We build and service packaging robots that pick cartons and trays by vacuum. We want our own bellows suction cup for new grippers and for the spares store.

1. Volume: 50,000 complete cups a year.
2. Size: 40 mm nominal across the lip. Gripper positions are 45 mm apart, and neighbours must not touch. No taller than 60 mm before fitting, and under 35 g.
3. Load: hold 29 N at 50 kPa below atmosphere, for a payload of 1.5 kg with about twofold reserve. Nothing may come apart at 58 N.
4. Some of our ejectors reach 70 kPa. That must do no harm.
5. Take up 10 mm of height difference and a 10 degree slant, with no springs or joints outside the product.
6. Indoors, 0 to 60 °C, on dusty, abrasive board. Aim for a million picks before replacement.
7. One stocked article must fit both our holder types: 3/8-18 NPT female ports, and male 1/4-18 taper nipples, for which we specify a 1/4-18 NPSF thread. Installers use thread sealant. Keep the air passage at least 5 mm across, so that dust passes.
8. There is no room for a spanner round the holders. Fitters work from the lip side with a 6 mm hexagon key, and put up to 10 N·m into the 3/8 port.
9. When the lip wears out, the line operator must put it right by hand, without unscrewing anything.
10. Cost: under $3.00 complete, and under $0.80 for whatever is replaced through wear.
11. The maker is a plastics moulder with a small turning shop. Its lathes take bar up to 20 mm, and assembly is by hand, with no press and no push above 100 N.

# The design

**What has to bend and what has to hold**

The brief asks for two opposite things. The lower end must be soft enough to follow a carton 10 mm out of height and 10 degrees out of level. The upper end must take 10 N·m from a key. A holding force of 29 N at 0.05 MPa needs an effective area of 580 mm², a circle 27.2 mm across. The payload weighs 14.7 N, so the reserve is 1.97. The joint between soft and stiff must survive 58 N.

One soft moulding with its own thread would strip under the key. Metal moulded into a soft body would hold well, but the metal would be thrown away with every worn lip, which breaks the $0.80 aim. A hose clamp adds a part and needs a tool. So I use two pieces: a soft cup, and a metal fitting that snaps into its neck. The fitting stays in the holder when the cup is changed.

**How many folds**

At the rims, the open gap between the lip and the lower fold is about 6.7 mm, and between the two folds 5.0 mm. One gap alone can't give 10 mm; the two together give 11.7 mm. A third fold at the same 6 mm pitch would still fit under 60 mm, but it adds sway. I draw two full folds and the lip, enough for the height alone; with the slant on top, nothing is left over. On its own, a slant of 10 degrees across 40 mm is 7 mm, so one side closes by 3.5 mm and the other opens by as much, well inside the gaps.

The crests are 34.8 and 33.2 mm across, and the waists about 25.4 and 24.2 mm. Averaged with the inner faces, that is about 27 mm, which is the circle the holding force needs. There is little to spare, so this goes on the test list.

Strength isn't what sets the fold wall. At the lower waist, the thinnest part of the folds at about 0.95 mm, 29 N spreads over some 70 mm², or 0.4 MPa. The danger is that the folds go oval and cave in. I make their cones and shelves 1.2 mm thick, and estimate that they stay round to about 38 N. The shoulder is 2 mm thick at its rim, to keep the neck from sinking through the closed folds.

The lip thins to 0.25 mm at its edge and seals on a flat 0.6 mm wide. Pressed flat, it spreads by at most 0.9 mm a side, to some 41.8 mm, and still clears a neighbour at 45 mm.

**A soft plastic that survives board**

Silicone follows rough board well but wears quickly on it. Nitrile wears better but has to cure in the mould. Thermoplastic polyurethane of 65 Shore A resists abrasion and is injection moulded in a short cycle. At a minute a shot, 50,000 cups take about 830 hours, so one cavity is enough.

The mould shapes the cup in return. The grooves between the folds widen outwards, with 2 degrees on the nearly flat shelves, so two side jaws can draw. The whole underside, lip edge included, comes from the core, which keeps the jaws' parting line off the sealing face. The core is undercut by the folds: its crests must pass waists about a fifth smaller. The soft grade stretches that far, helped by air let in through the core's tip while a pin plugs the neck. The bore only narrows downwards, so the pin draws straight out.

**Keeping the cup on its stem**

The neck is 18 mm across with a 10 mm bore, so its wall is 4 mm. The bore is 15 mm deep and ends at a rib with an 8.4 mm throat. The stem carries an 11 mm barb that opens the throat by 31% on its way through, then bears on the flat under the rib. A lead-in of 25 degrees to the axis on the barb meets one of 30 degrees on the rib. The groove is 3.0 mm long for a 2.2 mm rib, so there is 0.4 mm at each end and the barb is past the rib before the shoulder seats.

At 58 N the barb's flat back, about 29 mm², presses on the rib at 2 MPa. That is a lot for so soft a plastic, and the thick neck has to keep the rib from opening. I estimate that the joint lets go at about 80 N. With the stem wetted it should go on at about 25 N, and dry at 60 to 75 N.

I draw no O-ring. A 10.5 mm land at the top of the stem stretches the bore by 5%. With a modulus near 4.4 MPa, a tube of 10 by 18 mm answers with 4.4 × 0.05 / 2.4 = 0.09 MPa, more than the 0.07 MPa of the strongest vacuum while the cup is new and cool. What remains at 60 °C, once the plastic has relaxed, must be worked out; if it is too little, the land must grow or take an O-ring. The rest of the shank is 9.8 mm and slides freely.

**Two threads in one head**

Two fittings, one for each holder type, would be simpler, but the brief wants one article. So the 1/4 NPSF port goes inside the 3/8 NPT thread. It saves mass too: at the same head length, a plain 6.2 mm passage would leave over 1,200 mm³ more brass, over 10 g, and take the product past 35 g.

The port sets the head's length. The standard's full thread is 11.9 mm; with the countersink the thread runs 12.65 mm deep and the drill 13.8 mm. A floor of 1.2 mm makes the head 15 mm long.

The wall is the difficulty. At the mouth the outer root is 14.55 mm across and the inner one 13.4 mm. If the roots faced each other, 0.57 mm would remain. I set the threads half a pitch apart, so each root is backed by a crest, and the least wall between the threads becomes about 0.8 mm; only the countersunk rim at the very end is narrower, 0.3 mm. The offset only works if both are cut in one chucking, so the stem is turned first and the collet then holds its plain shank.

A hexagon collar is out: 18 mm across flats, the first whole size over the 17.15 mm thread, is 20.8 mm across corners, more than the 20 mm bar limit, and no spanner gets there anyway. The key goes in through the lip, into a broached socket that is also the air passage. In the 9.8 mm shank, 10 N·m gives 10,000 / 136 = 74 MPa in shear. That rules out moulded nylon, but stays under the shear yield of half-hard brass bar, some 100 MPa at the least. In the 8.7 mm groove it would be 139 MPa, so the socket stops 1.1 mm above the groove, and the bore below it is 7.1 mm to clear the key's corners.

Free-cutting brass C360 suits the cost aim, since about three quarters of the bar is cut away. The fitting comes from 18 mm bar, and the pieces are tumbled to take off burrs.

**Putting it together and changing it**

The assembler holds the cup by its neck, wets the stem with water and pushes until the shoulder meets the neck. On site the installer adds sealant and turns the key, whose long arm reaches the socket 22.8 mm above the lip. A worn cup is pulled off by hand and a new one pushed on. Vacuum comes through the holder, so there is no hose or cable of our own.

**Check against the brief**

- Volume: met for the cup, with one cavity at the assumed cycle; not shown for the fitting, whose lathe hours must be worked out.
- Size and spacing: met, 40 mm relaxed and at most about 41.8 mm pressed flat.
- Height: met, 51.3 mm. Mass: met on an estimate of 28 g.
- 29 N and 1.5 kg: to be tested; the estimated circle gives just about 29 N, and if it falls short the folds must be widened.
- 58 N without coming apart: to be tested; estimate 80 N, or 70 N with a loose bore and rib.
- 70 kPa: to be tested. I expect 13.5 mm of stroke with the lip flattened too, which leaves the stem 2.8 mm off flat work. Strongly domed work could touch it. This stays open: the buyer must say how far the work bulges, and beyond 2.8 mm the stem must end higher.
- 10 mm and 10 degrees: to be tested. The gaps allow either alone; together, one side must close by 13.5 mm, which is all the stroke there is, and only at 70 kPa. Unless the buyer says that the two never coincide, a third fold must go in.
- 0 to 60 °C and a million picks: to be tested, above all the neck's squeeze and the rib's hold at 58 N when hot. The strain in the waists has to be worked out first.
- Threads: both fit. The thin wall is the weak spot: a taper nipple may go only half a turn past hand-tight, and sealant must do the rest. Fitters usually turn taper threads further, so the wall's stress must be calculated and the buyer asked whether that limit can be kept, or two fittings allowed.
- Air passage: met, 6.1 mm across flats.
- Key, 10 N·m: met for the stem, 74 MPa at its weakest loaded section; how the thin wall between the threads bears the taper's squeeze is to be worked out, then tested.
- Cup change by hand: to be tested; nothing is unscrewed, but the pull is some 80 N.
- Cost: not shown; before release the whole must be priced against $3.00 and the cup against $0.80. The separate cup, the snap joint without a clamp or O-ring, the single fitting and the free-cutting brass serve it.
- Bar: met, 18 mm. Push under 100 N: to be tested; estimate 75 N dry, or about 80 N with a tight bore and rib.

design.py (build123d, millimetres) builds the pieces and their assembly, and ends with product, the parts list, where each made piece names the folder of its shop programs. Its other words: bodies: what moves as one, the first standing still; joins: how the copies of a body hold; joints: a tree, each at 0 in the pose drawn; holds_by: the pair that keeps a setting, or hand, or load; order: each copy with the way it comes from, and how far; show: about six seconds of the product at work; stands: false if it is held, hung or bolted down; mounted: what a wall, door or bench holds; flexes: a piece that bends as the hinge; part_of: the larger machine; carries: the load of its use; yearly: how many are made in a year; spec: the ratings, loads, sizes and flows of such a product; turn: leaves its place by turning; tools: tool points with their payload.

FILE: design.py
"""Bellows suction cup, 40 mm, 2.5 folds, on a push-in fitting with 3/8 NPT outside and 1/4 NPSF inside."""

from math import atan, cos, degrees, radians, sin, tan

from build123d import *


# Cup: neck and shoulder
cup_h = 36.3
neck_d = 18
blend_r = 6.5
shoulder_angle = 20
shoulder_wall = 2  # at the rim: it keeps the neck from sinking through the closed folds

# Cup: folds, each a steep cone under a nearly flat shelf, with a bead round its crest
lower_crest_d = 34.8
upper_crest_d = 33.2
lower_crest_z = 9.2
fold_pitch = 6
upper_crest_z = lower_crest_z + fold_pitch
cone_angle = 45
shelf_angle = 2
waist_r = 0.6
bead_r = 0.5
bead_wrap = 120  # degrees: the upper bead runs on past its top, and stands proud of the shoulder
bead_blend_r = 0.4
wall = 1.2  # the folds stay round under the holding force, and at their relaxed length to 0.9 bar
crest_inner_r = 0.4

# Cup: lip, slightly domed, thinning toward its edge
lip_d = 40
lip_edge = 0.25
lip_root_z = 4
lip_dome_r = 40
lip_land = 0.6  # flat that seals on the work
lip_under_z = 3.5  # root of the underside

# Cup: seat for the stem
bore_d = 10
bore_depth = 15
bore_lead = 0.5
lead_angle = 30  # to the axis, at the bore's mouth and on top of the rib
throat_d = 8.4
rib_h = 2.2
roof_flat_d = 11.5  # the barb bears here
floor_z = cup_h - bore_depth
roof_z = floor_z - rib_h

# Fitting: form of both pipe threads, 18 turns an inch, right-handed
pitch = 25.4 / 18
thread_angle = 60
thread_h = 1
root_flat = pitch / 2 - thread_h * tan(radians(thread_angle / 2))
vee_h = thread_h + 0.05  # the vee reaches just past the crests
vee_w = root_flat + 2 * vee_h * tan(radians(thread_angle / 2))

# Fitting: outer thread 3/8-18 NPT (ASME B1.20.1)
head_l = 15
pipe_d = 17.15
tip_pitch_d = 15.55
taper = 1 / 16
taper_angle = degrees(atan(taper / 2))
tip_major_d = tip_pitch_d + thread_h
cone_l = (pipe_d - tip_major_d) / taper
tip_d = 14.5
shoulder_d = 15
thread_turns = 12

# Fitting: inner thread 1/4-18 NPSF (ASME B1.20.3)
port_pitch_d = 12.4
port_major_d = port_pitch_d + thread_h
port_drill_d = port_pitch_d - thread_h
mouth_d = 13.9
port_full_l = 11.9  # the standard's full thread, from where the countersink meets the pitch line
port_thread_l = (mouth_d - port_pitch_d) / 2 + port_full_l
port_turns = 9
port_drill_l = 13.8
drill_angle = 140

# Fitting: the threads lie half a pitch apart, so that a crest outside backs each root inside.
# The outer one runs out into the air under the shoulder.
port_end_z = head_l - port_thread_l
thread_end_z = port_end_z - 2.5 * pitch

# Fitting: stem, measured down from the shoulder
stem_l = 20
root_r = 0.8  # backs the port's floor, which carries the key's torque
land_d = 10.5  # the seal: it stretches the bore by a twentieth
land_l = 4.5
land_cone_l = 1.5
shank_d = 9.8  # slides freely in the bore
groove_d = 8.7  # the rib grips it
latch_play = 0.4  # above and below the rib, so that the barb is past it before the shoulder seats
shank_depth = bore_depth - latch_play
barb_depth = bore_depth + rib_h + latch_play
barb_d = 11
barb_land = 0.4
barb_r = 0.2  # the back edge doesn't cut the rib when a worn cup is pulled off
barb_angle = 25  # to the axis: it opens the rib and doesn't roll it
nose_d = barb_d - 2 * (stem_l - barb_depth - barb_land) * tan(radians(barb_angle))
nose_r = 0.3

# Fitting: socket for a 6 mm hexagon key (ISO 2936). It is the air passage too, and takes the key from either end.
# It starts at the port's floor and ends above the groove, so that the thin end of the stem carries no torque.
key_af = 6
socket_af = key_af + 0.1
socket_drill_d = 6.2
key_bore_d = 7.1  # clears the key's corners
key_bore_l = 6.5
key_mouth_d = 7.7
socket_z = key_bore_l - stem_l
socket_top_z = head_l - port_drill_l

# Travel of the folds, and ratings
stroke = 13.5  # at 0.7 bar, with the lip flat and both folds stacked under the roof
tilt = 15
vacuum_bar = 0.5
holding_newtons = 29  # the vacuum on a circle of 27.2; the folds are then drawn just past their relaxed length
payload_kg = 1.5  # about half the holding force


def polar(start, length, angle):
    return (start[0] + length * cos(radians(angle)), start[1] + length * sin(radians(angle)))


def meet(a, angle_a, b, angle_b):
    """Where the line through a at angle_a crosses the line through b at angle_b."""
    across = (b[0] - a[0]) * sin(radians(angle_b)) - (b[1] - a[1]) * cos(radians(angle_b))
    return polar(a, across / sin(radians(angle_b - angle_a)), angle_a)


def corners(sketch, *points):
    """The sketch's corners at these (radius, height) points."""
    return [sketch.vertices().sort_by_distance((r, z, 0))[0] for r, z in points]


def drill_point(d):
    """Height of a drill's cone across the diameter d."""
    return d / 2 / tan(radians(drill_angle / 2))


def root_d(z):
    """Root diameter of the taper thread at z above the shoulder."""
    return tip_pitch_d - thread_h + (head_l - z) * taper


def thread_turn(r, z, inside=False, lean=0):
    """One turn of a thread's vee, rising from its root at radius r and height z, on a cone that leans in by lean."""
    with BuildPart() as turn:
        with BuildLine():
            Helix(pitch / cos(radians(lean)), pitch, r, center=(0, 0, z), cone_angle=-lean)
        with BuildSketch(Plane.XZ):
            with Locations((r, z)):
                Trapezoid(vee_w, vee_h, 90 - thread_angle / 2, rotation=-90 if inside else 90, align=(Align.CENTER, Align.MAX))
        sweep(is_frenet=True)
    return turn.part


# The fitting's turned outline as (radius, height), from the thread's tip down to the barb's nose
head_outline = [
    (tip_d / 2, head_l),
    meet((tip_d / 2, head_l), -45, (tip_major_d / 2, head_l), 90 + taper_angle),
    (pipe_d / 2, head_l - cone_l),
    (pipe_d / 2, (pipe_d - shoulder_d) / 2),
    (shoulder_d / 2, 0),
]
stem_outline = [
    (land_d / 2, 0), (land_d / 2, -land_l),
    (shank_d / 2, -land_l - land_cone_l), (shank_d / 2, -shank_depth),
    (groove_d / 2, -shank_depth), (groove_d / 2, -barb_depth),
    (barb_d / 2, -barb_depth), (barb_d / 2, -barb_depth - barb_land), (nose_d / 2, -stem_l),
]


def make_cup():
    """One moulding of TPU, 65 Shore A, relaxed: the stem stretches bore and rib. The lip's sealing face lies on z = 0."""
    lower_bead = (lower_crest_d / 2 - bead_r, lower_crest_z)
    upper_bead = (upper_crest_d / 2 - bead_r, upper_crest_z)
    lower_cone, upper_cone = polar(lower_bead, bead_r, -90), polar(upper_bead, bead_r, -90)
    shelf = polar(lower_bead, bead_r, 90 - shelf_angle)
    shoulder = polar(upper_bead, bead_r, bead_wrap)
    lower_waist = meet(lower_cone, cone_angle, (0, lip_root_z), 0)
    upper_waist = meet(upper_cone, cone_angle, shelf, -shelf_angle)
    neck_foot = meet(shoulder, -shoulder_angle, (neck_d / 2, 0), 90)

    lower_cone_in, upper_cone_in = polar(lower_cone, wall, cone_angle + 90), polar(upper_cone, wall, cone_angle + 90)
    shelf_in = polar(shelf, -wall, 90 - shelf_angle)
    shoulder_in = polar(shoulder, -shoulder_wall, 90 - shoulder_angle)
    lower_waist_in = meet(lower_cone_in, cone_angle, (0, lip_under_z), 0)
    lower_crest_in = meet(lower_cone_in, cone_angle, shelf_in, -shelf_angle)
    upper_waist_in = meet(upper_cone_in, cone_angle, shelf_in, -shelf_angle)
    upper_crest_in = meet(upper_cone_in, cone_angle, shoulder_in, -shoulder_angle)
    throat_top = meet((bore_d / 2, floor_z), 90 - lead_angle, (throat_d / 2, 0), 90)
    mouth = (bore_d / 2 + bore_lead, cup_h)
    bore_top = meet(mouth, 90 - lead_angle, (bore_d / 2, 0), 90)

    with BuildPart() as cup:
        # Skin: lip, two folds, shoulder and neck
        with BuildSketch(Plane.XZ) as skin:
            with BuildLine():
                Polyline(shoulder, neck_foot, (neck_d / 2, cup_h), (0, cup_h), (0, 0), (lip_d / 2, 0), (lip_d / 2, lip_edge))
                RadiusArc((lip_d / 2, lip_edge), lower_waist, -lip_dome_r)
                Line(lower_waist, lower_cone)
                ThreePointArc(lower_cone, polar(lower_bead, bead_r, 0), shelf)
                Polyline(shelf, upper_waist, upper_cone)
                ThreePointArc(upper_cone, polar(upper_bead, bead_r, 0), shoulder)
            make_face()
            fillet(corners(skin, neck_foot), blend_r)
            fillet(corners(skin, lower_waist, upper_waist), waist_r)
            fillet(corners(skin, lower_cone, upper_cone, shoulder), bead_blend_r)
        revolve(axis=Axis.Z)

        # Vacuum chamber: follows the folds at one wall, under a conical roof
        with BuildSketch(Plane.XZ) as chamber:
            with BuildLine():
                Polyline(lower_waist_in, lower_crest_in, upper_waist_in, upper_crest_in,
                         (roof_flat_d / 2, roof_z), (0, roof_z), (0, 0), (lip_d / 2 - lip_land, 0))
                RadiusArc((lip_d / 2 - lip_land, 0), lower_waist_in, -lip_dome_r)
            make_face()
            fillet(corners(chamber, lower_waist_in, upper_waist_in), waist_r + wall)
            fillet(corners(chamber, lower_crest_in, upper_crest_in), crest_inner_r)
        revolve(axis=Axis.Z, mode=Mode.SUBTRACT)

        # Bore and retaining rib, each with a lead-in for the barb
        with BuildSketch(Plane.XZ):
            with BuildLine():
                Polyline((0, roof_z), (throat_d / 2, roof_z), throat_top, (bore_d / 2, floor_z), bore_top, mouth, (0, cup_h), close=True)
            make_face()
        revolve(axis=Axis.Z, mode=Mode.SUBTRACT)
    return cup.part


def make_fitting():
    """Turned brass. The shoulder that stops on the cup's neck lies on z = 0."""
    with BuildPart() as fitting:
        # Thread cone, stem and barb
        with BuildSketch(Plane.YZ) as outline:
            with BuildLine():
                Polyline((0, head_l), *head_outline, *stem_outline, (0, -stem_l), close=True)
            make_face()
            fillet(corners(outline, (land_d / 2, 0)), root_r)
            fillet(corners(outline, (barb_d / 2, -barb_depth)), barb_r)
            fillet(corners(outline, (nose_d / 2, -stem_l)), nose_r)
        revolve(axis=Axis.Z)

        # Countersunk port, the socket's pilot hole, and the key's way in from the nose
        with BuildSketch(Plane.YZ):
            with BuildLine():
                Polyline((0, head_l), (mouth_d / 2, head_l), (port_drill_d / 2, head_l - (mouth_d - port_drill_d) / 2),
                         (port_drill_d / 2, socket_top_z),
                         (socket_drill_d / 2, socket_top_z - drill_point(port_drill_d - socket_drill_d)),
                         (socket_drill_d / 2, socket_z + drill_point(key_bore_d - socket_drill_d)),
                         (key_bore_d / 2, socket_z), (key_bore_d / 2, (key_mouth_d - key_bore_d) / 2 - stem_l),
                         (key_mouth_d / 2, -stem_l), (0, -stem_l), close=True)
            make_face()
        revolve(axis=Axis.Z, mode=Mode.SUBTRACT)

        # Key socket, broached through
        with BuildSketch(Plane.XY.offset(socket_z)):
            RegularPolygon(socket_af / 2, 6, major_radius=False)
        extrude(amount=socket_top_z - socket_z, mode=Mode.SUBTRACT)

        # 3/8-18 NPT outside
        for k in range(thread_turns):
            z = thread_end_z + k * pitch
            add(thread_turn(root_d(z) / 2, z, lean=taper_angle), mode=Mode.SUBTRACT)

        # 1/4-18 NPSF inside
        for k in range(port_turns):
            add(thread_turn(port_major_d / 2, port_end_z + k * pitch, inside=True), mode=Mode.SUBTRACT)
    return fitting.part


if __name__ == "__main__":
    assembly = Compound(children=[
        Location((0, 0, 0)) * make_cup(),  # Cup-1
        Location((0, 0, cup_h)) * make_fitting(),  # Fitting-1
    ])

product = {
    "name": "Bellows suction cup 40 mm, 2.5 folds, 3/8 NPT",
    "yearly": 50000,
    "part_of": "robot's vacuum gripper",
    "pieces": {
        "Cup": {"folder": "cup", "material": "TPU", "finish": "#8f55d8 plastic"},
        "Fitting": {"folder": "fitting", "material": "brass C360", "finish": "#dcd070 brass"},
    },
    # The lip lies on the work, and the robot's holder moves the fitting.
    "bodies": {"lip": ["Cup-1"], "holder": ["Fitting-1"]},
    "joins": [["Cup-1", "Fitting-1", "snap"]],
    "joints": [{"name": "bellows", "type": "turn-slide", "on": "lip", "moves": "holder", "at": [0, 0, lip_root_z],
                "axis": [0, 0, -1], "about": [0, 1, 0], "range": {"slide": [0, stroke], "turn": [-tilt, tilt]},
                "flexes": "Cup-1", "holds_by": "load"}],
    # No drives, cables or boards: the only supply is the vacuum that comes through the fitting.
    "tools": [{"on": "Cup-1", "at": [0, 0, 0], "payload_kg": payload_kg}],
    # The cup is held by its neck and the stem is wetted with water, at the works and at each change of cup.
    # It then goes on with about 25 N (dry, 60 to 75 N), and stays on to about 80 N.
    "order": [{"put": ["Cup-1"]}, {"put": ["Fitting-1"], "from": [0, 0, 1], "travel": stem_l + 5}],
    "show": [
        {"move": {"bellows.turn": 10}, "seconds": 0.8},
        {"move": {"bellows.turn": -10}, "seconds": 1.2},
        {"move": {"bellows.turn": 0}, "seconds": 0.7},
        {"move": {"bellows.slide": 7}, "seconds": 1.3},
        {"move": {"bellows.slide": 7}, "seconds": 0.8},
        {"move": {"bellows.slide": 0}, "seconds": 1.2},
    ],
    # In use it hangs by either thread in the robot's holder, with sealant that the installer adds.
    # The wall round the port is thin: a taper nipple goes in half a turn past hand-tight, and the sealant seals it.
    "stands": False,
    "mounted": ["Fitting-1"],
    "carries": [{"on": ["Cup-1"], "newtons": holding_newtons}],
    "spec": {
        "size": [lip_d, lip_d, cup_h + head_l],
        "grams": 28,
        "mates": [["Fitting-1", "3/8 NPT"], ["Fitting-1", "1/4 NPSF"]],
        "loads": [{"on": "Cup-1", "newtons": 2 * holding_newtons, "way": [0, 0, -1]}],
        "flows": [{"of": "air", "bar": -vacuum_bar, "in": [0, 0, 2], "out": [0, 0, cup_h + head_l - 2], "bore": key_af}],
    },
}
